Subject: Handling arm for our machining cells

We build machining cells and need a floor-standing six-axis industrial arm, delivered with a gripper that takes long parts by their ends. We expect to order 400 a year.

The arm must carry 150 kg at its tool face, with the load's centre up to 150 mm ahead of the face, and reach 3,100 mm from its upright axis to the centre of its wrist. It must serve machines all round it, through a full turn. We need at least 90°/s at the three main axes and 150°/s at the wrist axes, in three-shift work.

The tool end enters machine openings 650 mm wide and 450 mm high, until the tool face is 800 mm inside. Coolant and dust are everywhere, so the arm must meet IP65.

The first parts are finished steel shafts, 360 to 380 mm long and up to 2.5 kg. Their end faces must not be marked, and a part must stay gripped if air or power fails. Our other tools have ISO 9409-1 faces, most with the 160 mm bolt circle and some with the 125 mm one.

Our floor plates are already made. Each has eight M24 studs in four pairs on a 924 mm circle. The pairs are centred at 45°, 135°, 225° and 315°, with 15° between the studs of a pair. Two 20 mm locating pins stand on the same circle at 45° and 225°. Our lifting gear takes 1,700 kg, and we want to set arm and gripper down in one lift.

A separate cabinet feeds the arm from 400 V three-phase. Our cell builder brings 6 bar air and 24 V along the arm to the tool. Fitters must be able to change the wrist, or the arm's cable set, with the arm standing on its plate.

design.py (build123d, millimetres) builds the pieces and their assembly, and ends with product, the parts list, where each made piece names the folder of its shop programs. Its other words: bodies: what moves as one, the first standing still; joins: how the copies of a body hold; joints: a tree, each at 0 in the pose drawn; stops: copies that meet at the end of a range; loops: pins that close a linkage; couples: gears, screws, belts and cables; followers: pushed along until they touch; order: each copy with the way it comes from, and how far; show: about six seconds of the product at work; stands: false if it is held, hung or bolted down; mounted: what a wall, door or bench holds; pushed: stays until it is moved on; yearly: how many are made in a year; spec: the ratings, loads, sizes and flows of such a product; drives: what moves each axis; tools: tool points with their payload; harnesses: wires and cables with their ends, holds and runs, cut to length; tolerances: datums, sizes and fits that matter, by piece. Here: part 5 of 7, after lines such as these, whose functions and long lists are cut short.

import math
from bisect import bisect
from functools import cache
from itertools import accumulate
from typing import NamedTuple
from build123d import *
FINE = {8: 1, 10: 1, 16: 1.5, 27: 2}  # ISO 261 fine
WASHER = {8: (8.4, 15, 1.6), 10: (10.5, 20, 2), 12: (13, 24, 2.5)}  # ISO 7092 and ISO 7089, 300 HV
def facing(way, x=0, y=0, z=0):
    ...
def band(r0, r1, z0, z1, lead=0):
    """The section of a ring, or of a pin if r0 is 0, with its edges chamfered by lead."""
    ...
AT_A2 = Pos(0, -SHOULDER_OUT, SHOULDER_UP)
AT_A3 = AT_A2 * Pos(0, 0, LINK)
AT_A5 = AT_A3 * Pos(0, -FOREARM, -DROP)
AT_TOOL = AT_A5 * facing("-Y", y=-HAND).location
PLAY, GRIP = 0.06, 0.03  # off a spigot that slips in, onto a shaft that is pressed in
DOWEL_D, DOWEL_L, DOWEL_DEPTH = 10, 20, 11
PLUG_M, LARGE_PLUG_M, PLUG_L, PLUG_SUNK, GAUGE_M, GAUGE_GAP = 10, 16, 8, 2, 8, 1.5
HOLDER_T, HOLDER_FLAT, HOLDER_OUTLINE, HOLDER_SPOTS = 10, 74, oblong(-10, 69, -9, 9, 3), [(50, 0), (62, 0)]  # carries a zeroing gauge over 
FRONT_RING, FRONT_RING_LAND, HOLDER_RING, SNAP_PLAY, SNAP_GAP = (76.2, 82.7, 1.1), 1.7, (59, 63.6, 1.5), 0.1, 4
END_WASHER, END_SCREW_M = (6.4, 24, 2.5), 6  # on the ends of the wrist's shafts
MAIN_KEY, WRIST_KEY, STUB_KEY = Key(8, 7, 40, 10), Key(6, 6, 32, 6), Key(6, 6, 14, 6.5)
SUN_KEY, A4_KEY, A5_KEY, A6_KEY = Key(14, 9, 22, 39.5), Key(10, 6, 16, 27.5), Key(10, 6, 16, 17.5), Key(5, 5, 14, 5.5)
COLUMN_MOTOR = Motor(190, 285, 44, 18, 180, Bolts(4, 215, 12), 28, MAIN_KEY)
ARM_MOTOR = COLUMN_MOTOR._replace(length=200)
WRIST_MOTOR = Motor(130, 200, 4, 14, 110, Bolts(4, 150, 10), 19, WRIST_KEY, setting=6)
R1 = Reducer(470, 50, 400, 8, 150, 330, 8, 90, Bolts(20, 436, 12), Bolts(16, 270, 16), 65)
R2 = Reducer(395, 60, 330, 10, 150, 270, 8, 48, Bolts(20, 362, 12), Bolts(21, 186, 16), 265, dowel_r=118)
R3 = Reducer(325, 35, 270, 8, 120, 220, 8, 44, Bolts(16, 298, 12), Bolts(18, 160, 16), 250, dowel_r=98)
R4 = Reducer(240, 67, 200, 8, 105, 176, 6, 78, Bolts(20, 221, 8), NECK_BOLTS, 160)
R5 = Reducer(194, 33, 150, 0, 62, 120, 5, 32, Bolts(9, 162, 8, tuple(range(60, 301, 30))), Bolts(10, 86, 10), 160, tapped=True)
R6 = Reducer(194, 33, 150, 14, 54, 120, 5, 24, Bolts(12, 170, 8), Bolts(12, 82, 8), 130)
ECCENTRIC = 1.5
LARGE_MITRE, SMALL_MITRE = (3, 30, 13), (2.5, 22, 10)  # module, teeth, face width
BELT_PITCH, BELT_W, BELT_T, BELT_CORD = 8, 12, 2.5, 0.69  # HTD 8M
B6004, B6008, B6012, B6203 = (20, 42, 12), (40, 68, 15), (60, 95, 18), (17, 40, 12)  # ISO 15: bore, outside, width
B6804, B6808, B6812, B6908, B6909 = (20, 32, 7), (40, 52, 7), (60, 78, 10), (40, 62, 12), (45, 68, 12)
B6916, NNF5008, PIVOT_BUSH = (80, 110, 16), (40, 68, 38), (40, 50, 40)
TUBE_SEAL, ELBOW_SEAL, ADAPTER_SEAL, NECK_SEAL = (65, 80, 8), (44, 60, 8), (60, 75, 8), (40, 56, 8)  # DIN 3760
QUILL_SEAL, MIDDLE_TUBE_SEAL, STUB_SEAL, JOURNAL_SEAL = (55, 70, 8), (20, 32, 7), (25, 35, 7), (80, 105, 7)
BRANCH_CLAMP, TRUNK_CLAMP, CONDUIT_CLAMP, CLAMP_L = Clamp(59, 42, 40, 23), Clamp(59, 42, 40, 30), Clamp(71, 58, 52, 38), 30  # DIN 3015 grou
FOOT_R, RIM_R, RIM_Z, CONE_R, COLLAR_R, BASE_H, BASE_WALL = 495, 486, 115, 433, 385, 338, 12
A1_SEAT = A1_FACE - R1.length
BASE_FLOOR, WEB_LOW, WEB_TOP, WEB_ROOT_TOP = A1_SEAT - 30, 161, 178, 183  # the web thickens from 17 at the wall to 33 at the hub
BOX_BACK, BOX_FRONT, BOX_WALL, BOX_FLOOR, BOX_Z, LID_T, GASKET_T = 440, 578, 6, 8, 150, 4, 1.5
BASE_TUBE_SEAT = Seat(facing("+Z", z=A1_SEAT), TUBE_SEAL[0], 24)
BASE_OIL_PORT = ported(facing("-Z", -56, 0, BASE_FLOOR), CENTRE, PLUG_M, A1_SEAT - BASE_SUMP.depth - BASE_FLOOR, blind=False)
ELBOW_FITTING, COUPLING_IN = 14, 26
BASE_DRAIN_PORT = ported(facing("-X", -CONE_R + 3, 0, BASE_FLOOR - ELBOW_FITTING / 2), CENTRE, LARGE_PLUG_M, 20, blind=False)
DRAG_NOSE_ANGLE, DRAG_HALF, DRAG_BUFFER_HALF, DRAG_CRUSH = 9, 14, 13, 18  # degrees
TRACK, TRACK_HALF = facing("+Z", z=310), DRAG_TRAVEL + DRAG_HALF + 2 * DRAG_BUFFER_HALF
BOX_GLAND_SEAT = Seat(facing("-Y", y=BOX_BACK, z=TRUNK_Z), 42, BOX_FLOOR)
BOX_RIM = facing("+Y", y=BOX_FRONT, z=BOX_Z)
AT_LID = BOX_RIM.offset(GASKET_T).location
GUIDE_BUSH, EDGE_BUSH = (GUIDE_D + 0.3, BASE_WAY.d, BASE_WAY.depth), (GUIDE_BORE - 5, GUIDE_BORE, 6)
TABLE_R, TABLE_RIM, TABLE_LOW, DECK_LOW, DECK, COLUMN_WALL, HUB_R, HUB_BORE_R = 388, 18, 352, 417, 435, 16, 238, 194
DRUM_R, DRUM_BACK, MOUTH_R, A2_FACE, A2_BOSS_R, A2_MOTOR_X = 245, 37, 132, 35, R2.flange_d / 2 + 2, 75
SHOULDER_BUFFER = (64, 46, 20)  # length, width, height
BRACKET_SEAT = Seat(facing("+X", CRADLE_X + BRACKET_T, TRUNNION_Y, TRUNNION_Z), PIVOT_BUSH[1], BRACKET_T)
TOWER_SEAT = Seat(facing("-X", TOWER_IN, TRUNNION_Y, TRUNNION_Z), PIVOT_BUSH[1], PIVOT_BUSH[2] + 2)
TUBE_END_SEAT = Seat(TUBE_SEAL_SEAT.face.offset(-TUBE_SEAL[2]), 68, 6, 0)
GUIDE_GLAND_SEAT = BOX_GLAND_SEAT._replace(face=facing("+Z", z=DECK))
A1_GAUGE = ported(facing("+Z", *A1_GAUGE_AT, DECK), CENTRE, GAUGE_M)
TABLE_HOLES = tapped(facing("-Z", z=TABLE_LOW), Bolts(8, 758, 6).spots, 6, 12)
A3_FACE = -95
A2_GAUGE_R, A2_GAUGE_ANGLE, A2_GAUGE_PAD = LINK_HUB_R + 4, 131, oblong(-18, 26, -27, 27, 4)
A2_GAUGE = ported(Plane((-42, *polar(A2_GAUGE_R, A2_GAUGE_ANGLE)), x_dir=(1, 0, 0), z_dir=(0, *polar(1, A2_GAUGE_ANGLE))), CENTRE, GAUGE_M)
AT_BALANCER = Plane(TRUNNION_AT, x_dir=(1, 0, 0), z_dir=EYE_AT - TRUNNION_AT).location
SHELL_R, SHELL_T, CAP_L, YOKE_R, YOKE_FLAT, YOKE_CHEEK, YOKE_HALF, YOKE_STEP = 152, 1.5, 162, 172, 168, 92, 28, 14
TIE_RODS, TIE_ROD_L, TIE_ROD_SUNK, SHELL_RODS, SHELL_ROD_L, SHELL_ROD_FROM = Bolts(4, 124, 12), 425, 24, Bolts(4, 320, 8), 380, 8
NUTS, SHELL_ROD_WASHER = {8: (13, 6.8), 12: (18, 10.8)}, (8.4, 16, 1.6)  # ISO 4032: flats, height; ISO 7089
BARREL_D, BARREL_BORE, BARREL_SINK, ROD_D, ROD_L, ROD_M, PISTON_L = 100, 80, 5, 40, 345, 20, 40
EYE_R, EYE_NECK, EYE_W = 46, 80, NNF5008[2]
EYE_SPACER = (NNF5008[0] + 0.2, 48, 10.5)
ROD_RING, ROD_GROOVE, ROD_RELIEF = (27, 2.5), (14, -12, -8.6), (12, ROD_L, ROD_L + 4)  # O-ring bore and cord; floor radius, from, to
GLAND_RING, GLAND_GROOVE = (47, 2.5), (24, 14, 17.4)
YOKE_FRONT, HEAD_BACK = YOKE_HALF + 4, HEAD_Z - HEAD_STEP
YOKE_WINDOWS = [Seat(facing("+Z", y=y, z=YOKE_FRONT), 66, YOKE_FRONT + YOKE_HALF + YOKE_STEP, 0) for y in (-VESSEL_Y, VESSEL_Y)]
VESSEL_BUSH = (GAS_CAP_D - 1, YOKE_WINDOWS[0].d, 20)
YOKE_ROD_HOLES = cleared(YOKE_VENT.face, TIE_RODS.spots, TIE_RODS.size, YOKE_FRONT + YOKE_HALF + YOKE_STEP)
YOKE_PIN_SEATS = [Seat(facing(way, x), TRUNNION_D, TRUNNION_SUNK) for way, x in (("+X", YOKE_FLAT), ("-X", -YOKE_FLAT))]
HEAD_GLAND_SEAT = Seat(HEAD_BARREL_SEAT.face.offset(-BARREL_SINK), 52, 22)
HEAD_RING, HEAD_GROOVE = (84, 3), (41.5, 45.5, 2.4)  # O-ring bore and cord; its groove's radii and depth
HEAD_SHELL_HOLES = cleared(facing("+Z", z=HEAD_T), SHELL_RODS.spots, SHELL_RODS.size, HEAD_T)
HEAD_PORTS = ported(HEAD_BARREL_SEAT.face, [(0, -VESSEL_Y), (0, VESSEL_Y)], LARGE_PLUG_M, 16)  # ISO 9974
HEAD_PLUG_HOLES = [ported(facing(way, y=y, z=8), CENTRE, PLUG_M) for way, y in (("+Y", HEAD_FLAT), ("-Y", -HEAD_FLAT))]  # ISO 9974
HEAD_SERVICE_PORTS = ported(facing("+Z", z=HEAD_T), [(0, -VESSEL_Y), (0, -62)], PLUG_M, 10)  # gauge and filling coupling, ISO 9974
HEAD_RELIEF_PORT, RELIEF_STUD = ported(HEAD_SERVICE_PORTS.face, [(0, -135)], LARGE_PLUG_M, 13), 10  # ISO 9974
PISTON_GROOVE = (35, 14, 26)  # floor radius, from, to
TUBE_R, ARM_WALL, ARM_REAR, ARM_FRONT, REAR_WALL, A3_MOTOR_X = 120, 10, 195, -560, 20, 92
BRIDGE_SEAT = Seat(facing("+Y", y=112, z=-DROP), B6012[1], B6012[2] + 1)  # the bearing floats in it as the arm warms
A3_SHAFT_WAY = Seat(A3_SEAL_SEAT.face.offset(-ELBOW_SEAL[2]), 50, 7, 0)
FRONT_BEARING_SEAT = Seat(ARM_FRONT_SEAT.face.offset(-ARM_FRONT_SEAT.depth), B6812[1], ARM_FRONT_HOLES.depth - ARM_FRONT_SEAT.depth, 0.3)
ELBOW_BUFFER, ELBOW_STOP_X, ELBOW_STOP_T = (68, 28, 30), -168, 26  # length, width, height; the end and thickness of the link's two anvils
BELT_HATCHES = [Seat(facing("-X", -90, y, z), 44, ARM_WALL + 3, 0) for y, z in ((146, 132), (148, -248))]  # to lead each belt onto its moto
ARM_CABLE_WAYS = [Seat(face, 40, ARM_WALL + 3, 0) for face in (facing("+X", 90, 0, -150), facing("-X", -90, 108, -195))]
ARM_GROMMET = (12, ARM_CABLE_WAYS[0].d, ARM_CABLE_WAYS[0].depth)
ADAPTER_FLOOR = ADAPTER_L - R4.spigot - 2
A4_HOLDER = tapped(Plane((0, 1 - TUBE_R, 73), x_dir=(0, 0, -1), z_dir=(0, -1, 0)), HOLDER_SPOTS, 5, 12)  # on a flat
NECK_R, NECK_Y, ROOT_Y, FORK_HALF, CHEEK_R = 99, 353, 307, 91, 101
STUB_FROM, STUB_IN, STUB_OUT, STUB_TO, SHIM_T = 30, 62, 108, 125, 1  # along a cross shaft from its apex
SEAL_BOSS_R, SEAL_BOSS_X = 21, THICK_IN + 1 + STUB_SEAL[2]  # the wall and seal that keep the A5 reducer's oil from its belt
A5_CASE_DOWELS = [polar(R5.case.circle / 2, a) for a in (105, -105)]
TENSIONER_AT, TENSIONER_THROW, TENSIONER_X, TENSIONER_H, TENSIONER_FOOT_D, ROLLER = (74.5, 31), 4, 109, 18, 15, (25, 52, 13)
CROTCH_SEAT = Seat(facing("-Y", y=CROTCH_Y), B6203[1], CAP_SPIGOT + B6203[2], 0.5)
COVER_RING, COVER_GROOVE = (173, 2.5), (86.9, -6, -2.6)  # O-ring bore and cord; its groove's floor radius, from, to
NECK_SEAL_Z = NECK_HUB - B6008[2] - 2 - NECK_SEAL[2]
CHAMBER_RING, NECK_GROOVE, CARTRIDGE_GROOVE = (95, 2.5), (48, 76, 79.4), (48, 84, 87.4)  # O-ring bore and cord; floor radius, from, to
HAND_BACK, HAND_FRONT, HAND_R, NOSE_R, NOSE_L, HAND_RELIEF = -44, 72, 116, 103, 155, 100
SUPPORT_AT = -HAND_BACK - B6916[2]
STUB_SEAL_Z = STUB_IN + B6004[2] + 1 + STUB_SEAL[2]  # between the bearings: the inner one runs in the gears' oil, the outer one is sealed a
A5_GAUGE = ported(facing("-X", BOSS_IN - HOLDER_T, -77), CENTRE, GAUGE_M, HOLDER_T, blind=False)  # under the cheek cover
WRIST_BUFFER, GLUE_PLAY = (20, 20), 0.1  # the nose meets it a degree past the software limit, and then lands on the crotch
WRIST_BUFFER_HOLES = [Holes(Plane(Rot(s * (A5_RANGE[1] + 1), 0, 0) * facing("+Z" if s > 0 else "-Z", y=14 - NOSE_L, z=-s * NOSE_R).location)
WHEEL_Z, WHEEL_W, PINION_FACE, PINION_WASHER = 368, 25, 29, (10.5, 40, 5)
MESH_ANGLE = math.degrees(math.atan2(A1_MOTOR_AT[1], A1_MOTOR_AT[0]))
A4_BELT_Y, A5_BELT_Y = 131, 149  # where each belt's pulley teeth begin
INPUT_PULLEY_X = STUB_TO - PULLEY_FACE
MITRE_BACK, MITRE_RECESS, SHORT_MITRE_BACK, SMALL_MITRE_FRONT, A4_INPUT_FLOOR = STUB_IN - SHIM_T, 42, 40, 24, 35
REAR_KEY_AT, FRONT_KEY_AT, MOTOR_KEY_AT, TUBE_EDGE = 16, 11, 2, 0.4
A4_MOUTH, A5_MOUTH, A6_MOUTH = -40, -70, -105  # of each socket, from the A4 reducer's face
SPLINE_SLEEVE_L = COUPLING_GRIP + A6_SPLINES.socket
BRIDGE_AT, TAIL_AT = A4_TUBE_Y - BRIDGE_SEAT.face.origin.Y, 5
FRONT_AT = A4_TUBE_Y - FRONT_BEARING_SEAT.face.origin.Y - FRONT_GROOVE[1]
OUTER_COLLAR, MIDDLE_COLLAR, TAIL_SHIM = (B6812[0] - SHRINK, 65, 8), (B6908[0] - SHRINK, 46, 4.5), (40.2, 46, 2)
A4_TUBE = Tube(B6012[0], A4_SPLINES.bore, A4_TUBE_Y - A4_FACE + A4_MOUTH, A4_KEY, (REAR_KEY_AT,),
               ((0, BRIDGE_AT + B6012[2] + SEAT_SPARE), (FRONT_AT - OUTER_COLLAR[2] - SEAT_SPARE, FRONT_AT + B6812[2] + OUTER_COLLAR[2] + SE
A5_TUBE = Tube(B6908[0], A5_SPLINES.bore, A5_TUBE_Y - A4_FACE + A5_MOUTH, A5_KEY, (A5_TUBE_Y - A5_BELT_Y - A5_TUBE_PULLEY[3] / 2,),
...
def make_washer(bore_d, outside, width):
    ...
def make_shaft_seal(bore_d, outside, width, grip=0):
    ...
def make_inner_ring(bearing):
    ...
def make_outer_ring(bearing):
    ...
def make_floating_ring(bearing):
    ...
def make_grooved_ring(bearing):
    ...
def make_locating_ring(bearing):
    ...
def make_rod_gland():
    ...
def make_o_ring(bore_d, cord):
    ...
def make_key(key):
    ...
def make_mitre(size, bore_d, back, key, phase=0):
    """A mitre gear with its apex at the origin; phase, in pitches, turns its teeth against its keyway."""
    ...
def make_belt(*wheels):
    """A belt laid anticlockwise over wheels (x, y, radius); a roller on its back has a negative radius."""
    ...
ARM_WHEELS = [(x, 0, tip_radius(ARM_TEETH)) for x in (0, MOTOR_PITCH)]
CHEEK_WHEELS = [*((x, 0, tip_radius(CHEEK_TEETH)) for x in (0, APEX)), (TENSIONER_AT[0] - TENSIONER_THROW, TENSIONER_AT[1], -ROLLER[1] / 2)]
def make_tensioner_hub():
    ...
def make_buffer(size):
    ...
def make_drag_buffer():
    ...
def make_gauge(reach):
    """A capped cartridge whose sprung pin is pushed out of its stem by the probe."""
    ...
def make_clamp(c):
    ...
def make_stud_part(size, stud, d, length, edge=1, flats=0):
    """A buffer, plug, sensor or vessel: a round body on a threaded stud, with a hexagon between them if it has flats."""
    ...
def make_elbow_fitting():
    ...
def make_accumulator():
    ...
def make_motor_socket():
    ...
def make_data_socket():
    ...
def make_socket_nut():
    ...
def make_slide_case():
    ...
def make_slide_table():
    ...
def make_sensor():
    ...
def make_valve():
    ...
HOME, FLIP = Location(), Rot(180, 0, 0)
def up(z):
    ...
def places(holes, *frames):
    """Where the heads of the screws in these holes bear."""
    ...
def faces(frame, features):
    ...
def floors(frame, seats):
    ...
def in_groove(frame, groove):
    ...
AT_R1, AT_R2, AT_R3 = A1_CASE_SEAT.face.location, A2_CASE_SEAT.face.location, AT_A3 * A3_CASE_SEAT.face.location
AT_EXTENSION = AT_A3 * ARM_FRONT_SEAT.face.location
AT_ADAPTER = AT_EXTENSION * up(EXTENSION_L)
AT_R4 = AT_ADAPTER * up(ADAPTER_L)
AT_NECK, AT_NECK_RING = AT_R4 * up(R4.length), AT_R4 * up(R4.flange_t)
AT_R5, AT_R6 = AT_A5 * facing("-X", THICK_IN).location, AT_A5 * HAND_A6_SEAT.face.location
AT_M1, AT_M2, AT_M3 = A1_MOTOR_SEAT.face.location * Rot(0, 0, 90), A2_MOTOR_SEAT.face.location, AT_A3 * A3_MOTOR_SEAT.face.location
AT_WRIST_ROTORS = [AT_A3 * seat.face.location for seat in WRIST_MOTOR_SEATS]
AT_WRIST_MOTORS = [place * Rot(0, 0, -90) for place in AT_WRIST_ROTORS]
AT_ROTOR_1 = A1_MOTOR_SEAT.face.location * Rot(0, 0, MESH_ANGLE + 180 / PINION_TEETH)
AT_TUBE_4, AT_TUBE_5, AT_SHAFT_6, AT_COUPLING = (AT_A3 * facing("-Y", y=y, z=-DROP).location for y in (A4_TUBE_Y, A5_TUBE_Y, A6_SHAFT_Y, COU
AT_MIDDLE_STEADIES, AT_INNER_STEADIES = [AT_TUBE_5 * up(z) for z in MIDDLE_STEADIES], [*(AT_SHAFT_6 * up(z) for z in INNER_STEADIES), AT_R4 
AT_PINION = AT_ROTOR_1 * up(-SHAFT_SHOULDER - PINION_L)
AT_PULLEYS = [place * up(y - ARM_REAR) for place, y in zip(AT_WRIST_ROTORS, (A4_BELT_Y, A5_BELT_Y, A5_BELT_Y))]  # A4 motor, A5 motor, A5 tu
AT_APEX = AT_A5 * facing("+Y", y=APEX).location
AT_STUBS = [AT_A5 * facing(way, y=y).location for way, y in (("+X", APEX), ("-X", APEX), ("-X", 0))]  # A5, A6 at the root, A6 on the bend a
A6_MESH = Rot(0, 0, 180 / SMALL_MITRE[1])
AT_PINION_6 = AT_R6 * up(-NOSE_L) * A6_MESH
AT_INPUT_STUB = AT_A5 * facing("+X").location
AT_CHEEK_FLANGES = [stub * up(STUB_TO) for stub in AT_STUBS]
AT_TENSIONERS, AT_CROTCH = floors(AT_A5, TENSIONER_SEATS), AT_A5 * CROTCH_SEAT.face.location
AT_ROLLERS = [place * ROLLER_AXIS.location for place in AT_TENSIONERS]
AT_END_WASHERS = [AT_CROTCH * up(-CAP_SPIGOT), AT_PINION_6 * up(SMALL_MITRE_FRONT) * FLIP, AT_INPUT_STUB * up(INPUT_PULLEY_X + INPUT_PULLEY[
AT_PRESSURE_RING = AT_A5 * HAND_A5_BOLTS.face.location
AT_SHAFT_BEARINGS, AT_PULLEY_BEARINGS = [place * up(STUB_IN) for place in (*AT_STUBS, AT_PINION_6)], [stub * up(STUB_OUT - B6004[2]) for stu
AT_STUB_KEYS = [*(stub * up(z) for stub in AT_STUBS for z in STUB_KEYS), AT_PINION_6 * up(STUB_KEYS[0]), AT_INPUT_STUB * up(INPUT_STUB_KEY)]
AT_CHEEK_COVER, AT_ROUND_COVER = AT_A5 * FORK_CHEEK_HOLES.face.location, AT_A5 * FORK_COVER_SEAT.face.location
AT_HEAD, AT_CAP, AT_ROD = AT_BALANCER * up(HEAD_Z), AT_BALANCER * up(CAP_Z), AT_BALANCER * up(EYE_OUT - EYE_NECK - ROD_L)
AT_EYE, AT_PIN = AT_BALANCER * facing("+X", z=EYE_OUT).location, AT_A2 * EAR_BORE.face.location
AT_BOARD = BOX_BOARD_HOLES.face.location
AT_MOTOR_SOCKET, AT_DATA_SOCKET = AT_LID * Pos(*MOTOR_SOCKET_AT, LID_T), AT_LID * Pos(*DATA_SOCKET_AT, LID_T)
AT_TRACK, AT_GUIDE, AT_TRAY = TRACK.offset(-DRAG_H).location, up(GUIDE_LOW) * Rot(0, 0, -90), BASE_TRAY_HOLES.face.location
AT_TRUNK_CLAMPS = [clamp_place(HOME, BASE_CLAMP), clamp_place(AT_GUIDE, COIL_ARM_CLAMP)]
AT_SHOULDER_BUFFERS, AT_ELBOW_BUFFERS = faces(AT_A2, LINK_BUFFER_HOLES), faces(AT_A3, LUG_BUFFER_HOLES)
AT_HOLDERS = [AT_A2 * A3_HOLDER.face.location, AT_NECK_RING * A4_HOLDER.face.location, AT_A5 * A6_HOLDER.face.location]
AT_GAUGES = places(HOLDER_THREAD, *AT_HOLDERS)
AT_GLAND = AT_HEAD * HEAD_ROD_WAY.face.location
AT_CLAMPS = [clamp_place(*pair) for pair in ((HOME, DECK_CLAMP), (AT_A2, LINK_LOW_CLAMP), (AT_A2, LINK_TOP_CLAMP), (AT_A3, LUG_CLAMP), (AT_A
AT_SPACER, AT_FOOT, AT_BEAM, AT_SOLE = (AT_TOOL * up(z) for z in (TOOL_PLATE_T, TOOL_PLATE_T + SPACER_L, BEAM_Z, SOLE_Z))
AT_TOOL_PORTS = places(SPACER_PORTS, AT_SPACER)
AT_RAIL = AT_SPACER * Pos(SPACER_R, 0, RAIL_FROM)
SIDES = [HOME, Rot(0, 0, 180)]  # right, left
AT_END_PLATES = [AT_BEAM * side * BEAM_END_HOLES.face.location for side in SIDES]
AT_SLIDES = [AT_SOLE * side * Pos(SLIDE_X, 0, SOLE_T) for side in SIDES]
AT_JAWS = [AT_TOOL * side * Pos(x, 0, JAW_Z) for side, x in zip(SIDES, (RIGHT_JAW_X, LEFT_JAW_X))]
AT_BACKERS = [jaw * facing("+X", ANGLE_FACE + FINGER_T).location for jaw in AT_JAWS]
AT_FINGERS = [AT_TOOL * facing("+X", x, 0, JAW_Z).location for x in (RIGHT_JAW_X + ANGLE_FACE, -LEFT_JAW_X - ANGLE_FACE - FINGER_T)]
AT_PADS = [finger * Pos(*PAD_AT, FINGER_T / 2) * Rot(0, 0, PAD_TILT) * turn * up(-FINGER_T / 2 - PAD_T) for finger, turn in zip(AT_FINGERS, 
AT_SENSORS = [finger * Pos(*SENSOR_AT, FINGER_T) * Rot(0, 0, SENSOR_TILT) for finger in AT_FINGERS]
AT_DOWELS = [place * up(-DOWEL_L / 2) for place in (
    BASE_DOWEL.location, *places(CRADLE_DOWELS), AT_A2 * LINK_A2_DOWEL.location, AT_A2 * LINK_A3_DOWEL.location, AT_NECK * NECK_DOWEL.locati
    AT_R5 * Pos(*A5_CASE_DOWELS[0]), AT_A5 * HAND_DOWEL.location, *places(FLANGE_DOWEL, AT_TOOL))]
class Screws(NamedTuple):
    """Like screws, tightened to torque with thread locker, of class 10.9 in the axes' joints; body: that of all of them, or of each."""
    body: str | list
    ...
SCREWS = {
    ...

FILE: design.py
    "End plate screw": Screws("flange", 5, 16, places(END_PLATE_HOLES, *AT_END_PLATES), "ISO7380"),
    **{f"{side.title()} {name} screw": screws for k, side in enumerate(("right", "left")) for name, screws in (
        ("table", Screws(f"{side} jaw", 6, 20, places(ANGLE_BOLTS, AT_JAWS[k]))),
        ("finger", Screws(f"{side} jaw", 8, 60, places(BACKER_HOLES, AT_BACKERS[k]))),
        ("sensor", Screws(f"{side} jaw", 4, 16, places(SENSOR_HOLES, AT_SENSORS[k]))),
        ("pad", Screws(f"{side} jaw", 6, 25, places(PAD_HOLES, AT_PADS[k] * up(FINGER_T)))))},
}


def at(frames, piece):
    return [frame * piece for frame in frames]


def screws(name):
    s = SCREWS[name]
    return at([place * up(WASHER[s.size][2] if s.washer else 0) for place in s.places], make_screw(s.standard, s.size, s.length))


def washers(name):
    s = SCREWS[name]
    return at(s.places, make_washer(*WASHER[s.size]))


def washer_of(name):
    return name.replace("screw", "washer")


def main_bearings(frame, r):
    return at([frame * up(r.level(share)) for share in (0.12, 0.605)], make_reducer_bearing(r))


def cranks(frame, r):
    return at([frame * Pos(*spot) for spot in crank_spots(r)], make_reducer_crank(r))


def discs(frame, r):
    return at([frame * Pos(ECCENTRIC, 0, r.level(0.295)), frame * Pos(-ECCENTRIC, 0, r.level(0.445))], make_reducer_disc(r))


def motor_bearings(frames, m):
    return at([frame * up(z) for frame in frames for z in (2, m.length - 84)], make_motor_bearing(m))


if __name__ == "__main__":
    assembly = Compound(children=[
        HOME * make_base_frame(),  # Base frame-1
        HOME * make_connection_box(),  # Connection box-1
        BOX_RIM.location * make_box_gasket(),  # Box gasket-1
        AT_LID * make_box_lid(),  # Box lid-1
        AT_BOARD * make_resolver_board(),  # Resolver board-1
        AT_MOTOR_SOCKET * make_motor_socket(),  # Motor socket-1
        AT_DATA_SOCKET * make_data_socket(),  # Data socket-1
        AT_DATA_SOCKET * up(-LID_T) * make_socket_nut(),  # Socket nut-1
        up(A1_SEAT - BASE_TUBE_SEAT.depth) * make_cable_tube(),  # Cable tube-1
        *at(AT_TRUNK_CLAMPS, make_clamp(TRUNK_CLAMP)),  # Trunk clamp
        AT_TRAY * make_coil_tray(),  # Coil tray-1
        AT_TRAY * FLIP * make_glide_liner(),  # Glide liner-1
        AT_GUIDE * make_guide_tube(),  # Guide tube-1
        AT_GUIDE * make_coil_arm(),  # Coil arm-1
        up(BASE_FLOOR) * make_ring(*GUIDE_BUSH),  # Guide bush-1
        AT_TRACK * make_drag_stop(),  # Drag stop-1
        *at([AT_TRACK * Rot(0, 0, s * (TRACK_HALF - DRAG_BUFFER_HALF)) for s in (1, -1)], make_drag_buffer()),  # Drag buffer
        TRACK.location * make_stop_keeper(),  # Stop keeper-1
        BASE_OIL_PORT.face.location * make_elbow_fitting(),  # Drain elbow-1
        BASE_DRAIN_PORT.face.location * make_stud_part(LARGE_PLUG_M, COUPLING_IN, 18, 24, 1, 19),  # Drain coupling-1
        *at(AT_CLAMPS[:4], make_clamp(CONDUIT_CLAMP)),  # Harness clamp
        AT_CLAMPS[4] * make_clamp(BRANCH_CLAMP),  # Branch clamp-1
        HOME * make_rotating_column(),  # Rotating column-1
        TABLE_HOLES.face.location * make_cover_plate(),  # Cover plate-1
        HOME * make_trunnion_bracket(),  # Trunnion bracket-1
        TUBE_END_SEAT.face.location * make_shaft_seal(*TUBE_SEAL),  # Tube seal-1
        *at(floors(HOME, (GUIDE_GLAND_SEAT, BOX_GLAND_SEAT)), make_ring(TRUNK_CLAMP.bore, BOX_GLAND_SEAT.d, BOX_GLAND_SEAT.depth)),  # Harness grommet
        AT_GUIDE * make_ring(*EDGE_BUSH),  # Tube grommet-1
        AT_PINION * make_column_pinion(),  # Column pinion-1
        AT_PINION * FLIP * make_washer(*PINION_WASHER),  # Pinion washer-1
        up(WHEEL_Z) * Rot(0, 0, MESH_ANGLE) * make_column_wheel(),  # Column wheel-1
        *at([TOWER_SEAT.face.location * FLIP, BRACKET_SEAT.face.location * FLIP], make_ring(*PIVOT_BUSH, 0.8)),  # Pivot bush
        AT_A2 * make_link_arm(),  # Link arm-1
        AT_PIN * make_crank_pin(),  # Crank pin-1
        *at(AT_SHOULDER_BUFFERS, make_buffer(SHOULDER_BUFFER)),  # Shoulder buffer
        *at(AT_HOLDERS, make_gauge_holder()),  # Gauge holder
        A1_GAUGE.face.location * make_gauge(DECK - BASE_H),  # Column gauge-1
        AT_A2 * A2_GAUGE.face.location * make_gauge(A2_GAUGE_R - R2.body_d / 2),  # Shoulder gauge-1
        *at(AT_GAUGES[:2], make_gauge(HOLDER_T - A4_HOLDER.face.origin.Y - NECK_R)),  # Arm gauge
        *at([AT_A5 * A5_GAUGE.face.location, AT_GAUGES[2]], make_gauge(HAND_BACK - A5_GAUGE.face.origin.X)),  # Wrist gauge
        AT_BALANCER * make_balancer_yoke(),  # Balancer yoke-1
        *at([AT_BALANCER * seat.face.location for seat in YOKE_PIN_SEATS], make_trunnion_pin()),  # Trunnion pin
        AT_HEAD * make_cylinder_head(),  # Cylinder head-1
        AT_BALANCER * up(YOKE_FRONT - BARREL_SINK) * make_cylinder_barrel(),  # Cylinder barrel-1
        AT_BALANCER * up(YOKE_HALF) * make_balancer_shell(),  # Balancer shell-1
        AT_CAP * make_balancer_cap(),  # Balancer cap-1
        AT_GLAND * make_rod_gland(),  # Rod gland-1
        in_groove(AT_GLAND, GLAND_GROOVE) * make_o_ring(*GLAND_RING),  # Gland ring-1
        AT_HEAD * HEAD_GLAND_SEAT.face.location * up(-HEAD_GROOVE[2] / 2) * make_o_ring(*HEAD_RING),  # Barrel ring-1
        *at([AT_BALANCER * Pos(*spot, HEAD_BACK + TIE_ROD_SUNK) for spot in TIE_RODS.spots], make_threaded_rod(TIE_RODS.size, TIE_ROD_L)),  # Tie rod
        *at(places(YOKE_ROD_HOLES, AT_BALANCER), make_washer(*WASHER[TIE_RODS.size])),  # Tie rod washer
        *at([place * up(WASHER[TIE_RODS.size][2]) for place in places(YOKE_ROD_HOLES, AT_BALANCER)], make_nut(TIE_RODS.size)),  # Tie rod nut
        *at([AT_BALANCER * Pos(*spot, SHELL_ROD_FROM + SHELL_ROD_L) for spot in SHELL_RODS.spots], make_threaded_rod(SHELL_RODS.size, SHELL_ROD_L)),  # Shell rod
        *at(places(HEAD_SHELL_HOLES, AT_HEAD), make_washer(*SHELL_ROD_WASHER)),  # Shell rod washer
        *at(places(HEAD_SHELL_HOLES, AT_HEAD * up(SHELL_ROD_WASHER[2])), make_nut(SHELL_RODS.size)),  # Shell rod nut
        *at(places(HEAD_PORTS, AT_HEAD), make_accumulator()),  # Accumulator
        *at([AT_BALANCER * seat.face.location * FLIP for seat in YOKE_WINDOWS], make_ring(*VESSEL_BUSH)),  # Vessel bush
        *at(faces(AT_HEAD, HEAD_PLUG_HOLES), make_stud_part(PLUG_M, PLUG_L, 14, 4)),  # Gallery plug
        places(HEAD_SERVICE_PORTS, AT_HEAD)[0] * make_stud_part(PLUG_M, PLUG_L, 40, 26, 2, 14),  # Pressure gauge-1
        places(HEAD_SERVICE_PORTS, AT_HEAD)[1] * make_stud_part(PLUG_M, PLUG_L, 16, 30, 1, 17),  # Filling coupling-1
        places(HEAD_RELIEF_PORT, AT_HEAD)[0] * make_stud_part(LARGE_PLUG_M, RELIEF_STUD, 21, 48, 2, 22),  # Safety valve-1
        AT_ROD * make_piston_rod(),  # Piston rod-1
        AT_ROD * up(-PISTON_L) * make_piston(),  # Piston-1
        AT_ROD * up(-PISTON_L) * round_part(band(PISTON_GROOVE[0], BARREL_BORE / 2 + 0.8, *PISTON_GROOVE[1:])),  # Piston seal-1
        in_groove(AT_ROD, ROD_GROOVE) * make_o_ring(*ROD_RING),  # Rod ring-1
        AT_EYE * make_rod_eye(),  # Rod eye-1
        AT_EYE * up(-EYE_W / 2) * make_outer_ring(NNF5008),  # Eye bearing outer ring-1
        AT_EYE * up(-EYE_W / 2) * make_inner_ring(NNF5008),  # Eye bearing inner ring-1
        *at([AT_EYE * turn * up(EYE_W / 2) for turn in (HOME, FLIP)], make_ring(*EYE_SPACER)),  # Eye spacer
        AT_A3 * make_arm_housing(),  # Arm housing-1
        *at(AT_ELBOW_BUFFERS, make_buffer(ELBOW_BUFFER)),  # Elbow buffer
        AT_A3 * A3_SHAFT_WAY.face.location * make_shaft_seal(*ELBOW_SEAL),  # Elbow seal-1
        *at(floors(AT_A3, ARM_CABLE_WAYS), make_ring(*ARM_GROMMET)),  # Arm grommet
        *at(floors(AT_A3, BELT_HATCHES), make_ring(0, BELT_HATCHES[0].d, BELT_HATCHES[0].depth)),  # Hatch plug
        AT_EXTENSION * make_arm_extension(),  # Arm extension-1
        AT_ADAPTER * make_wrist_adapter(),  # Wrist adapter-1
        AT_ADAPTER * up(ADAPTER_FLOOR - ADAPTER_SEAL[2]) * make_shaft_seal(*ADAPTER_SEAL),  # Adapter seal-1
        AT_NECK_RING * make_neck_ring(),  # Neck ring-1
        AT_TUBE_4 * make_outer_drive_tube(),  # Outer drive tube-1
        AT_TUBE_5 * make_middle_drive_tube(),  # Middle drive tube-1
        AT_SHAFT_6 * make_inner_drive_shaft(),  # Inner drive shaft-1
        AT_R4 * make_roll_quill(),  # Roll quill-1
        AT_R4 * make_bend_quill(),  # Bend quill-1
        AT_R4 * make_gear_shaft(),  # Gear shaft-1
        AT_COUPLING * make_shaft_coupling(),  # Shaft coupling-1
        AT_R4 * up(A6_MOUTH - SPLINE_SLEEVE_L) * make_spline_sleeve(),  # Spline sleeve-1
        *at(AT_MIDDLE_STEADIES, make_floating_ring(B6808)),  # Middle steady bearing outer ring
        *at(AT_MIDDLE_STEADIES, make_locating_ring(B6808)),  # Middle steady bearing inner ring
        *at(AT_INNER_STEADIES, make_floating_ring(B6804)),  # Inner steady bearing outer ring
        *at(AT_INNER_STEADIES, make_locating_ring(B6804)),  # Inner steady bearing inner ring
        AT_NECK * up(QUILL_SEAL[2]) * FLIP * make_shaft_seal(*QUILL_SEAL),  # Quill seal-1
        AT_R4 * up(BEND_QUILL_TO - MIDDLE_TUBE_SEAL[2] - 1) * make_shaft_seal(*MIDDLE_TUBE_SEAL, GRIP),  # Middle tube seal-1
        AT_R4 * up(BEND_QUILL_SEAT) * make_outer_ring(B6909),  # Quill bearing outer ring-1
        AT_R4 * up(BEND_QUILL_SEAT) * make_inner_ring(B6909),  # Quill bearing inner ring-1
        AT_A3 * BRIDGE_SEAT.face.location * FLIP * make_floating_ring(B6012),  # Bridge bearing outer ring-1
        AT_A3 * BRIDGE_SEAT.face.location * FLIP * make_locating_ring(B6012),  # Bridge bearing inner ring-1
        AT_TUBE_4 * up(FRONT_AT) * make_grooved_ring(B6812),  # Front bearing outer ring-1
        AT_TUBE_4 * up(FRONT_AT) * make_locating_ring(B6812),  # Front bearing inner ring-1
        AT_A3 * FRONT_BEARING_SEAT.face.location * make_snap_ring(*FRONT_RING),  # Front snap ring-1
        *at([AT_TUBE_4 * up(FRONT_AT + z) * FLIP for z in (0, B6812[2] + OUTER_COLLAR[2])], make_outer_tube_collar()),  # Outer tube collar
        AT_TUBE_5 * make_tail_bearing_holder(),  # Tail bearing holder-1
        AT_TUBE_5 * up(TAIL_AT) * make_floating_ring(B6908),  # Tail bearing outer ring-1
        AT_TUBE_5 * up(TAIL_AT) * make_locating_ring(B6908),  # Tail bearing inner ring-1
        AT_TUBE_5 * up(TAIL_AT - MIDDLE_COLLAR[2]) * make_middle_tube_collar(),  # Middle tube collar-1
        AT_TUBE_5 * up(TAIL_AT + B6908[2]) * make_washer(*TAIL_SHIM),  # Tail shim-1
        AT_TUBE_5 * up(TAIL_GROOVE[1]) * make_snap_ring(*HOLDER_RING),  # Holder snap ring-1
        *at([AT_TUBE_4 * up(*A4_TUBE.keys), AT_R4 * up(A4_INPUT_FLOOR - FRONT_KEY_AT)], make_key(A4_KEY)),  # Outer tube key
        *at([AT_TUBE_5 * up(*A5_TUBE.keys), AT_R4 * up(BEND_QUILL_TO - FRONT_KEY_AT)], make_key(A5_KEY)),  # Middle tube key
        *at([AT_SHAFT_6 * up(z) for z in A6_SHAFT.keys], make_key(STUB_KEY)),  # Coupling key
        AT_R4 * up(A6_KEY_AT) * make_key(A6_KEY),  # Inner shaft key-1
        AT_TUBE_4 * make_roll_tube_pulley(),  # Roll tube pulley-1
        AT_PULLEYS[2] * make_bend_tube_pulley(),  # Bend tube pulley-1
        AT_PULLEYS[2] * FLIP * make_tube_pulley_flange(),  # Tube pulley flange-1
        AT_PULLEYS[0] * make_roll_motor_pulley(),  # Roll motor pulley-1
        AT_PULLEYS[1] * make_bend_motor_pulley(),  # Bend motor pulley-1
        *at([AT_WRIST_ROTORS[2] * up(y + 1 - ARM_REAR) * Rot(0, 0, a) for y, a in ((A4_BELT_Y, -90), (A5_BELT_Y, 90))], make_belt(*ARM_WHEELS)),  # Arm belt
        AT_NECK * make_neck_flange(),  # Neck flange-1
        AT_APEX * up(STUB_IN) * make_outer_ring(B6008),  # Neck bearing outer ring-1
        AT_APEX * up(STUB_IN) * make_inner_ring(B6008),  # Neck bearing inner ring-1
        AT_APEX * up(MITRE_BACK) * make_washer(40.2, 48, SHIM_T),  # Neck shim-1
        AT_NECK * up(NECK_SEAL_Z) * make_shaft_seal(*NECK_SEAL),  # Neck seal-1

        *at([*(in_groove(stub, CARTRIDGE_GROOVE) for stub in AT_STUBS), in_groove(AT_NECK, NECK_GROOVE)], make_o_ring(*CHAMBER_RING)),  # Chamber ring
        AT_A5 * make_wrist_fork(),  # Wrist fork-1
        AT_A5 * make_root_cover(),  # Root cover-1
        AT_CHEEK_COVER * make_cheek_cover(),  # Cheek cover-1
        AT_ROUND_COVER * make_round_cover(),  # Round cover-1
        in_groove(AT_ROUND_COVER, COVER_GROOVE) * make_o_ring(*COVER_RING),  # Cover ring-1
        AT_APEX * make_mitre(LARGE_MITRE, B6008[0] - GRIP, MITRE_BACK, A5_KEY, 0.5),  # Middle tube mitre gear-1
        AT_STUBS[0] * make_mitre(LARGE_MITRE, B6004[0] - GRIP, MITRE_BACK, STUB_KEY),  # Bend mitre gear-1
        AT_APEX * make_mitre(SMALL_MITRE, B6203[0] + PLAY / 2, SHORT_MITRE_BACK, A6_KEY, 0.5),  # Inner shaft mitre gear-1
        *at(AT_STUBS[1:], make_mitre(SMALL_MITRE, B6004[0] - GRIP, MITRE_BACK, STUB_KEY)),  # Flange mitre gear
        AT_PINION_6 * make_mitre(SMALL_MITRE, B6004[0] + PLAY / 2, MITRE_BACK, STUB_KEY),  # Input mitre gear-1
        AT_APEX * up(SMALL_MITRE_FRONT - SHIM_T) * make_washer(17.2, 24, SHIM_T),  # Gear shim-1
        AT_CROTCH * up(-CROTCH_SEAT.depth) * FLIP * make_gear_spacer(),  # Gear spacer-1
        AT_CROTCH * up(-CROTCH_SEAT.depth) * make_outer_ring(B6203),  # Crotch bearing outer ring-1
        AT_CROTCH * up(-CROTCH_SEAT.depth) * make_inner_ring(B6203),  # Crotch bearing inner ring-1
        AT_CROTCH * make_crotch_cover(),  # Crotch cover-1
        *at(AT_END_WASHERS, make_washer(*END_WASHER)),  # Shaft end washer
        *at(AT_STUBS[:2], make_bearing_cartridge()),  # Bearing cartridge
        AT_STUBS[2] * make_journal_sleeve(),  # Journal sleeve-1
        *at(AT_STUBS, make_cross_shaft()),  # Cross shaft
        AT_INPUT_STUB * make_input_stub(),  # Input stub-1
        AT_INPUT_STUB * up(INPUT_PULLEY_X) * make_input_pulley(),  # Input pulley-1
        *at([*(stub * up(STUB_SEAL_Z) * FLIP for stub in AT_STUBS), AT_INPUT_STUB * up(SEAL_BOSS_X) * FLIP], make_shaft_seal(*STUB_SEAL)),  # Stub seal
        *at(AT_STUB_KEYS, make_key(STUB_KEY)),  # Cross shaft key
        *at(AT_SHAFT_BEARINGS, make_outer_ring(B6004)),  # Shaft bearing outer ring
        *at(AT_SHAFT_BEARINGS, make_inner_ring(B6004)),  # Shaft bearing inner ring
        *at(AT_PULLEY_BEARINGS, make_outer_ring(B6004)),  # Pulley bearing outer ring
        *at(AT_PULLEY_BEARINGS, make_inner_ring(B6004)),  # Pulley bearing inner ring
        *at([*(stub * up(z) for stub in AT_STUBS for z in (MITRE_BACK, STUB_OUT)), AT_PINION_6 * up(MITRE_BACK)], make_washer(20.2, 26, SHIM_T)),  # Shaft shim
        *at([place * FLIP for place in AT_CHEEK_FLANGES], make_cheek_pulley()),  # Cheek pulley
        *at(AT_CHEEK_FLANGES, make_cheek_pulley_flange()),  # Cheek pulley flange
        *at([AT_A5 * facing(way).location * up(STUB_TO - BELT_W - 1) for way in ("+X", "-X")], make_belt(*CHEEK_WHEELS)),  # Cheek belt
        *at(AT_TENSIONERS, make_tensioner_hub()),  # Tensioner hub
        *at(AT_ROLLERS, make_ring(*ROLLER)),  # Tensioner roller
        AT_A5 * make_swivel_housing(),  # Swivel housing-1
        AT_PRESSURE_RING * make_pressure_ring(),  # Pressure ring-1
        *at(floors(AT_A5, WRIST_BUFFER_HOLES), make_ring(0, WRIST_BUFFER[0] - GLUE_PLAY, WRIST_BUFFER[1])),  # Wrist buffer
        AT_STUBS[2] * up(SUPPORT_AT - 1) * FLIP * make_shaft_seal(*JOURNAL_SEAL),  # Journal seal-1
        AT_STUBS[2] * up(SUPPORT_AT) * make_floating_ring(B6916),  # Support bearing outer ring-1
        AT_STUBS[2] * up(SUPPORT_AT) * make_locating_ring(B6916),  # Support bearing inner ring-1
        AT_TOOL * make_tool_flange(),  # Tool flange-1
        AT_TOOL * make_tool_plate(),  # Tool plate-1
        AT_SPACER * make_tool_spacer(),  # Tool spacer-1
        AT_RAIL * make_hose_rail(),  # Hose rail-1
        AT_TOOL_PORTS[0] * make_stud_part(LARGE_PLUG_M, 17, 14, 16, 1, 19),  # Air inlet-1
        AT_TOOL_PORTS[1] * make_stud_part(LARGE_PLUG_M, 17, 12, 16, 1, 19),  # Tool socket-1
        AT_TOOL_PORTS[2] * make_stud_part(LARGE_PLUG_M, 17, 40, 16, 3, 24),  # Silencer-1
        AT_FOOT * make_spacer_foot(),  # Spacer foot-1
        AT_BEAM * make_centre_block(),  # Centre block-1
        *at([AT_BEAM * side for side in SIDES], make_beam_half()),  # Beam half
        *at(AT_END_PLATES, make_end_plate()),  # End plate
        AT_SOLE * make_sole_plate(),  # Sole plate-1
        AT_SOLE * make_valve(),  # Valve block-1
        AT_SLIDES[0] * make_slide_case(),  # Right slide case-1
        AT_SLIDES[1] * make_slide_case(),  # Left slide case-1
        *at([jaw * up(-SLIDE_H - TABLE_T) for jaw in AT_JAWS], make_slide_table()),  # Slide table
        AT_JAWS[0] * make_finger_bracket(),  # Right finger bracket-1
        AT_JAWS[1] * make_finger_bracket(),  # Left finger bracket-1
        AT_FINGERS[0] * make_right_finger(),  # Right finger-1
        AT_FINGERS[1] * make_left_finger(),  # Left finger-1
        *at(AT_BACKERS, make_finger_backer()),  # Finger backer
        *at(AT_PADS, make_finger_pad()),  # Finger pad
        *at(AT_SENSORS, make_sensor()),  # Part sensor
        places(FINGER_PIN_HOLE, AT_FINGERS[1])[0] * make_locating_pin(),  # Locating pin-1
        AT_R1 * make_reducer_case(R1),  # A1 reducer case-1
        AT_R1 * make_reducer_carrier(R1),  # A1 reducer carrier-1
        Rot(0, 0, MESH_ANGLE) * AT_R1 * make_column_input(),  # A1 reducer input-1
        AT_R1 * make_reducer_seal(R1),  # A1 reducer seal-1
        *main_bearings(AT_R1, R1),  # A1 main bearing
        *cranks(AT_R1, R1),  # A1 eccentric shaft
        *discs(AT_R1, R1),  # A1 cycloidal disc
        AT_R2 * make_reducer_case(R2),  # A2 reducer case-1
        AT_R2 * make_reducer_carrier(R2),  # A2 reducer carrier-1
        AT_R2 * make_motor_input(R2, A2_MOTOR_X - A2_FACE),  # A2 reducer input-1
        AT_R2 * make_reducer_seal(R2),  # A2 reducer seal-1
        *main_bearings(AT_R2, R2),  # A2 main bearing
        *cranks(AT_R2, R2),  # A2 eccentric shaft
        *discs(AT_R2, R2),  # A2 cycloidal disc
        AT_R3 * make_reducer_case(R3),  # A3 reducer case-1
        AT_R3 * make_reducer_carrier(R3),  # A3 reducer carrier-1
        AT_R3 * make_motor_input(R3, A3_MOTOR_X - A3_FACE),  # A3 reducer input-1
        AT_R3 * make_reducer_seal(R3),  # A3 reducer seal-1
        *main_bearings(AT_R3, R3),  # A3 main bearing
        *cranks(AT_R3, R3),  # A3 eccentric shaft
        *discs(AT_R3, R3),  # A3 cycloidal disc
        AT_R4 * make_reducer_case(R4),  # A4 reducer case-1
        AT_R4 * make_reducer_carrier(R4),  # A4 reducer carrier-1
        AT_R4 * make_roll_input(),  # A4 reducer input-1
        AT_R4 * make_reducer_seal(R4),  # A4 reducer seal-1
        *main_bearings(AT_R4, R4),  # A4 main bearing
        *cranks(AT_R4, R4),  # A4 eccentric shaft
        *discs(AT_R4, R4),  # A4 cycloidal disc
        AT_R5 * make_reducer_case(R5),  # A5 reducer case-1
        AT_R5 * make_reducer_carrier(R5),  # A5 reducer carrier-1
        AT_R5 * make_bend_input(),  # A5 reducer input-1
        AT_R5 * make_reducer_seal(R5),  # A5 reducer seal-1
        *main_bearings(AT_R5, R5),  # A5 main bearing
        *cranks(AT_R5, R5),  # A5 eccentric shaft
        *discs(AT_R5, R5),  # A5 cycloidal disc
        AT_R6 * make_reducer_case(R6),  # A6 reducer case-1
        AT_R6 * make_reducer_carrier(R6),  # A6 reducer carrier-1
        AT_R6 * A6_MESH * make_flange_input(),  # A6 reducer input-1
        AT_R6 * make_reducer_seal(R6),  # A6 reducer seal-1
        *main_bearings(AT_R6, R6),  # A6 main bearing
        *cranks(AT_R6, R6),  # A6 eccentric shaft
        *discs(AT_R6, R6),  # A6 cycloidal disc
        *at([AT_M1, AT_M2], make_motor_housing(COLUMN_MOTOR)),  # Column motor housing
        *at([AT_M1, AT_M2], make_motor_stator(COLUMN_MOTOR)),  # Column motor stator
        *at([AT_ROTOR_1, AT_M2], make_motor_rotor(COLUMN_MOTOR)),  # Column motor rotor
        *at([AT_M1, AT_M2], make_motor_brake(COLUMN_MOTOR)),  # Column motor brake
        *at([AT_M1, AT_M2], make_motor_resolver(COLUMN_MOTOR)),  # Column motor resolver
        *motor_bearings([AT_M1, AT_M2], COLUMN_MOTOR),  # Column motor bearing
        *at([AT_M3], make_motor_housing(ARM_MOTOR)),  # Arm motor housing
        *at([AT_M3], make_motor_stator(ARM_MOTOR)),  # Arm motor stator
        *at([AT_M3], make_motor_rotor(ARM_MOTOR)),  # Arm motor rotor
        *at([AT_M3], make_motor_brake(ARM_MOTOR)),  # Arm motor brake
        *at([AT_M3], make_motor_resolver(ARM_MOTOR)),  # Arm motor resolver
        *motor_bearings([AT_M3], ARM_MOTOR),  # Arm motor bearing
        *at(AT_WRIST_MOTORS, make_motor_housing(WRIST_MOTOR)),  # Wrist motor housing
        *at(AT_WRIST_MOTORS, make_motor_stator(WRIST_MOTOR)),  # Wrist motor stator
        *at(AT_WRIST_ROTORS, make_motor_rotor(WRIST_MOTOR)),  # Wrist motor rotor
        *at(AT_WRIST_MOTORS, make_motor_brake(WRIST_MOTOR)),  # Wrist motor brake
        *at(AT_WRIST_MOTORS, make_motor_resolver(WRIST_MOTOR)),  # Wrist motor resolver
        *motor_bearings(AT_WRIST_MOTORS, WRIST_MOTOR),  # Wrist motor bearing
        *at(AT_DOWELS, round_part(band(0, DOWEL_D / 2, 0, DOWEL_L, 1))),  # Dowel
        AT_R5 * Pos(*A5_CASE_DOWELS[1]) * make_diamond_pin(),  # Diamond pin-1
        *screws("A1 output screw"),  # A1 output screw
        *screws("Box screw"),  # Box screw
        *screws("Lid screw"),  # Lid screw
        *screws("Socket screw"),  # Socket screw
        *screws("Board screw"),  # Board screw
        *screws("Earth screw"),  # Earth screw
        *screws("Trunk clamp screw"),  # Trunk clamp screw
        *screws("Keeper screw"),  # Keeper screw
        *screws("Tray screw"),  # Tray screw
        *screws("Coil arm screw"),  # Coil arm screw
        *screws("Column oil plug"),  # Column oil plug
        *screws("Arm oil plug"),  # Arm oil plug
        *screws("Fork oil plug"),  # Fork oil plug
        *screws("Hand filler plug"),  # Hand filler plug
        *screws("Hand drain plug"),  # Hand drain plug
        *screws("Holder screw"),  # Holder screw
        *screws("A1 case screw"),  # A1 case screw
        *screws("Cover plate screw"),  # Cover plate screw
        *screws("A1 motor screw"),  # A1 motor screw
        *screws("A2 motor screw"),  # A2 motor screw
        *screws("A2 case screw"),  # A2 case screw
        *screws("Bracket screw"),  # Bracket screw
        *screws("Deck clamp screw"),  # Deck clamp screw
        *screws("A2 output screw"),  # A2 output screw
        *screws("A3 output screw"),  # A3 output screw
        *screws("Crank pin screw"),  # Crank pin screw
        *screws("Link clamp screw"),  # Link clamp screw
        *screws("Shoulder buffer screw"),  # Shoulder buffer screw
        *screws("Cap screw"),  # Cap screw
        *screws("Piston screw"),  # Piston screw
        *screws("A3 case screw"),  # A3 case screw
        *screws("A3 motor screw"),  # A3 motor screw
        *screws("Wrist motor screw"),  # Wrist motor screw
        *washers("Wrist motor screw"),  # Wrist motor washer
        *screws("Extension screw"),  # Extension screw
        *washers("Extension screw"),  # Extension washer
        *screws("Adapter screw"),  # Adapter screw
        *washers("Adapter screw"),  # Adapter washer
        *screws("A4 case screw"),  # A4 case screw
        *washers("A4 case screw"),  # A4 case washer
        *screws("Lug clamp screw"),  # Lug clamp screw
        *screws("Arm clamp screw"),  # Arm clamp screw
        *screws("Elbow buffer screw"),  # Elbow buffer screw
        *screws("A4 output screw"),  # A4 output screw
        *washers("A4 output screw"),  # A4 output washer
        *screws("A5 case screw"),  # A5 case screw
        *washers("A5 case screw"),  # A5 case washer
        *screws("Tensioner screw"),  # Tensioner screw
        *screws("Crotch cover screw"),  # Crotch cover screw
        *screws("Cartridge screw"),  # Cartridge screw
        *screws("Root cover screw"),  # Root cover screw
        *screws("Cheek cover screw"),  # Cheek cover screw
        *screws("Round cover screw"),  # Round cover screw
        *screws("A5 output screw"),  # A5 output screw
        *screws("A6 case screw"),  # A6 case screw
        *screws("A6 output screw"),  # A6 output screw
        *screws("Hub set screw"),  # Hub set screw
        *screws("Coupling set screw"),  # Coupling set screw
        *screws("Pinion screw"),  # Pinion screw
        *screws("Shaft end screw"),  # Shaft end screw
        *screws("Stub draw screw"),  # Stub draw screw
        *screws("Input gear screw"),  # Input gear screw
        *screws("Cheek flange screw"),  # Cheek flange screw
        *screws("Tube flange screw"),  # Tube flange screw
        *screws("Tool screw"),  # Tool screw
        *screws("Tool plate screw"),  # Tool plate screw
        *screws("Foot screw"),  # Foot screw
        *screws("Beam screw"),  # Beam screw
        *screws("Rail screw"),  # Rail screw
        *screws("Sole screw"),  # Sole screw
        *screws("Valve screw"),  # Valve screw
        *screws("Slide screw"),  # Slide screw
        *screws("End plate screw"),  # End plate screw
        *screws("Right table screw"),  # Right table screw
        *screws("Right finger screw"),  # Right finger screw
        *screws("Right sensor screw"),  # Right sensor screw
        *screws("Right pad screw"),  # Right pad screw
        *screws("Left table screw"),  # Left table screw
        *screws("Left finger screw"),  # Left finger screw
        *screws("Left sensor screw"),  # Left sensor screw
        *screws("Left pad screw"),  # Left pad screw
    ])


# ---------------------------------------------------------------- the product

ORANGE, BLACK = "#f07c00 paint", "#3a3a38 paint"
IRON, CAST_ALLOY, ALLOY, CARBON_STEEL, TEMPERED = "ductile iron", "aluminium A356", "aluminium 6061-T6", "steel C45", "alloy steel 42CrMo4"
PLATE_STEEL, SHEET_STEEL, SHAFT_STEEL = "structural steel S355", "steel DC01", "hardened shaft steel"
MADE = [
    (IRON, BLACK, "Base frame"), (IRON, ORANGE, "Rotating column", "Link arm"), (CAST_ALLOY, BLACK, "Connection box"),
    (CAST_ALLOY, ORANGE, "Arm housing", "Arm extension", "Wrist fork", "Swivel housing", "Root cover"),
    (PLATE_STEEL, ORANGE, "Cover plate", "Trunnion bracket"), (PLATE_STEEL, "steel", "Cable tube", "Cylinder barrel", "Outer drive tube", "Middle drive tube"),
    (PLATE_STEEL, "zinc steel", "Guide tube", "Stop keeper"), ("galvanised steel DX51D", "zinc steel", "Coil tray"), (ALLOY, "aluminium", "Coil arm", "Tail bearing holder"),
    (PLATE_STEEL, BLACK, "Box lid"), (SHEET_STEEL, BLACK, "Balancer shell", "Balancer cap"), (SHEET_STEEL, "blackened steel", "Cheek pulley flange", "Tube pulley flange"),
    ("rubber NBR", "black rubber", "Box gasket"), ("PET", "white plastic", "Glide liner"), ("FR4", "green", "Resolver board"),
    (TEMPERED, "steel", "Column pinion", "Column wheel", "Roll quill", "Bend quill", "Spline sleeve"), (SHAFT_STEEL, "steel", "Piston rod", "Inner drive shaft"),
    (TEMPERED, "steel", "Crank pin", "Trunnion pin", "Cross shaft", "Input stub", "Gear shaft", "Shaft coupling"), (TEMPERED, "blackened steel", "Tool flange", "Rod eye", "Drag stop"),
    (ALLOY, BLACK, "Balancer yoke", "Cylinder head"), ("cast iron", "steel", "Piston"),
    (ALLOY, ORANGE, "Wrist adapter", "Neck ring", "Neck flange", "Cheek cover", "Round cover", "Crotch cover", "Gauge holder"),
    ("aluminium 7075-T6", "aluminium", "Roll tube pulley", "Bend tube pulley", "Roll motor pulley", "Bend motor pulley", "Cheek pulley", "Input pulley"),
    (CARBON_STEEL, "steel", "Bearing cartridge", "Journal sleeve", "Gear spacer", "Pressure ring", "Outer tube collar", "Middle tube collar"),
    (ALLOY, "#eeeee4 paint", "Tool plate", "Tool spacer"),
    (ALLOY, "#c4c4ee paint", "Spacer foot"), (ALLOY, "#ecec78 paint", "Centre block"), (ALLOY, "#74746e paint", "Beam half", "Finger backer"),
    (ALLOY, "#55525a paint", "Hose rail", "Sole plate"), (ALLOY, "#17701c paint", "End plate", "Right finger bracket"), (ALLOY, "#14c4c8 paint", "Left finger bracket"),
    (CARBON_STEEL, "#c89c9c paint", "Right finger", "Left finger"), ("brass C360", "brass", "Finger pad", "Locating pin"),
]


def copies(name, *numbers):
    return [f"{name}-{n}" for n in numbers]


def first(*names):
    return [f"{name}-1" for name in names]


def female(holes):
    return [{"male": False, "d": holes.d, "pitch": holes.pitch, "from": tuple(holes.face.from_local_coords((*spot, 0))),
             "to": tuple(holes.face.from_local_coords((*spot, -holes.depth)))} for spot in holes.spots]


def male(size, length, pitch=None):
    return [{"male": True, "d": size, "pitch": pitch or FINE[size], "from": [0, 0, 0], "to": [0, 0, -length]}]


def bought(name, finish, grams, threads=(), **more):
    return {"bought": name, "finish": finish, "grams": round(grams), **({"threads": threads} if threads else {}), **more}


def screw_pieces(name, s):
    if s.standard == "DIN906":
        return {name: bought(f"magnetic taper oil plug DIN 906 M{s.size} x {FINE[s.size]}", "zinc steel", s.size ** 2 / 22, male(s.size, s.length))}
    pieces = {name: {"bought": f"{s.standard} M{s.size}x{s.length}", **({"finish": ORANGE} if "cover screw" in name else {})}}
    if s.washer:
        pieces[washer_of(name)] = {"bought": f"ISO7089 M{s.size}"} if s.size > 8 else bought("small plain washer ISO 7092 8, 300 HV", "zinc steel", 2)
    return pieces


def reducer_pieces(axis, r, name, kilos, input_grams):
    name = f"{name}, {r.ratio}:1"
    return {f"{axis} reducer case": bought(name, ORANGE, 290 * kilos, female(case_threads(r)) if r.tapped else ()),
            f"{axis} reducer carrier": bought(name, "steel", 349 * kilos, female(carrier_holes(r))),
            f"{axis} reducer input": bought(name, "steel", input_grams), f"{axis} reducer seal": bought(name, "black rubber", 1.5 * kilos, material="rubber FKM"),
            f"{axis} main bearing": bought(name, "steel", 45 * kilos), f"{axis} eccentric shaft": bought(name, "blackened steel", 11 * kilos),
            f"{axis} cycloidal disc": bought(name, "steel", 110 * kilos)}


def motor_pieces(kind, kilowatts, stall, kilos):
    name = f"AC servomotor 400 V {kilowatts} kW at 3000 rpm, {stall} N m at stall, {3 * stall} N m peak, 5000 rpm top, with 24 V brake and resolver"
    shares = {"housing": (BLACK, 280), "stator": ("copper", 370), "rotor": ("steel", 200), "brake": ("zinc steel", 120), "resolver": ("brass", 10), "bearing": ("steel", 10)}
    return {f"{kind} motor {part}": bought(name, finish, share * kilos) for part, (finish, share) in shares.items()}


def bearing_pieces(kind, name, grams):
    return {f"{kind} bearing {ring} ring": bought(name, "steel", share * grams) for ring, share in (("outer", 0.7), ("inner", 0.3))}


SLIDE = f"twin-bore pneumatic slide cylinder 25 x {STROKE} on two size 15 ball rails, with two end switches"
TENSIONER = "eccentric belt tensioner {1} x {2} with sealed ball bearing".format(*ROLLER)
GAUGE, SEALED = f"mastering gauge cartridge M{GAUGE_M} x 1 with cap", f"M{PLUG_M} x 1 with captive ED seal"
PIECES = {
    **{name: {"folder": name.lower().replace(" ", "_"), "material": material, "finish": finish} for material, finish, *names in MADE for name in names},
    **{copy: piece for name, s in SCREWS.items() for copy, piece in screw_pieces(name, s).items()},
    **reducer_pieces("A1", R1, "hollow cycloidal reducer 3920 N m", 112, 3100), **reducer_pieces("A2", R2, "cycloidal reducer 7000 N m", 92, 740),
    **reducer_pieces("A3", R3, "cycloidal reducer 4900 N m", 50, 2200), **reducer_pieces("A4", R4, "hollow cycloidal reducer 1225 N m", 22, 1400),
    **reducer_pieces("A5", R5, "cycloidal reducer 784 N m", 9.3, 230), **reducer_pieces("A6", R6, "cycloidal reducer 600 N m", 8.9, 520),
    **motor_pieces("Column", 6, 27, 28), **motor_pieces("Arm", 5.5, 25, 22), **motor_pieces("Wrist", 2.8, 10, 10),
    **bearing_pieces("Bridge", "ball bearing 6012-2Z", 420), **bearing_pieces("Front", "ball bearing 6812-2ZN", 105), **bearing_pieces("Tail", "ball bearing 6908-2Z", 112),
    **bearing_pieces("Neck", "ball bearing 6008 C3", 190), **bearing_pieces("Quill", "ball bearing 6909-2Z C3", 130),
    **bearing_pieces("Shaft", "ball bearing 6004 C3", 69), **bearing_pieces("Pulley", "ball bearing 6004-2RS C3, sealed and greased for life", 69),
    **bearing_pieces("Support", "ball bearing 6916-2RS", 380), **bearing_pieces("Crotch", "BEARING 6203", 65),
    **bearing_pieces("Middle steady", "ball bearing 6808-2Z, 12000 rpm", 33), **bearing_pieces("Inner steady", "ball bearing 6804-2Z, 22000 rpm", 18),
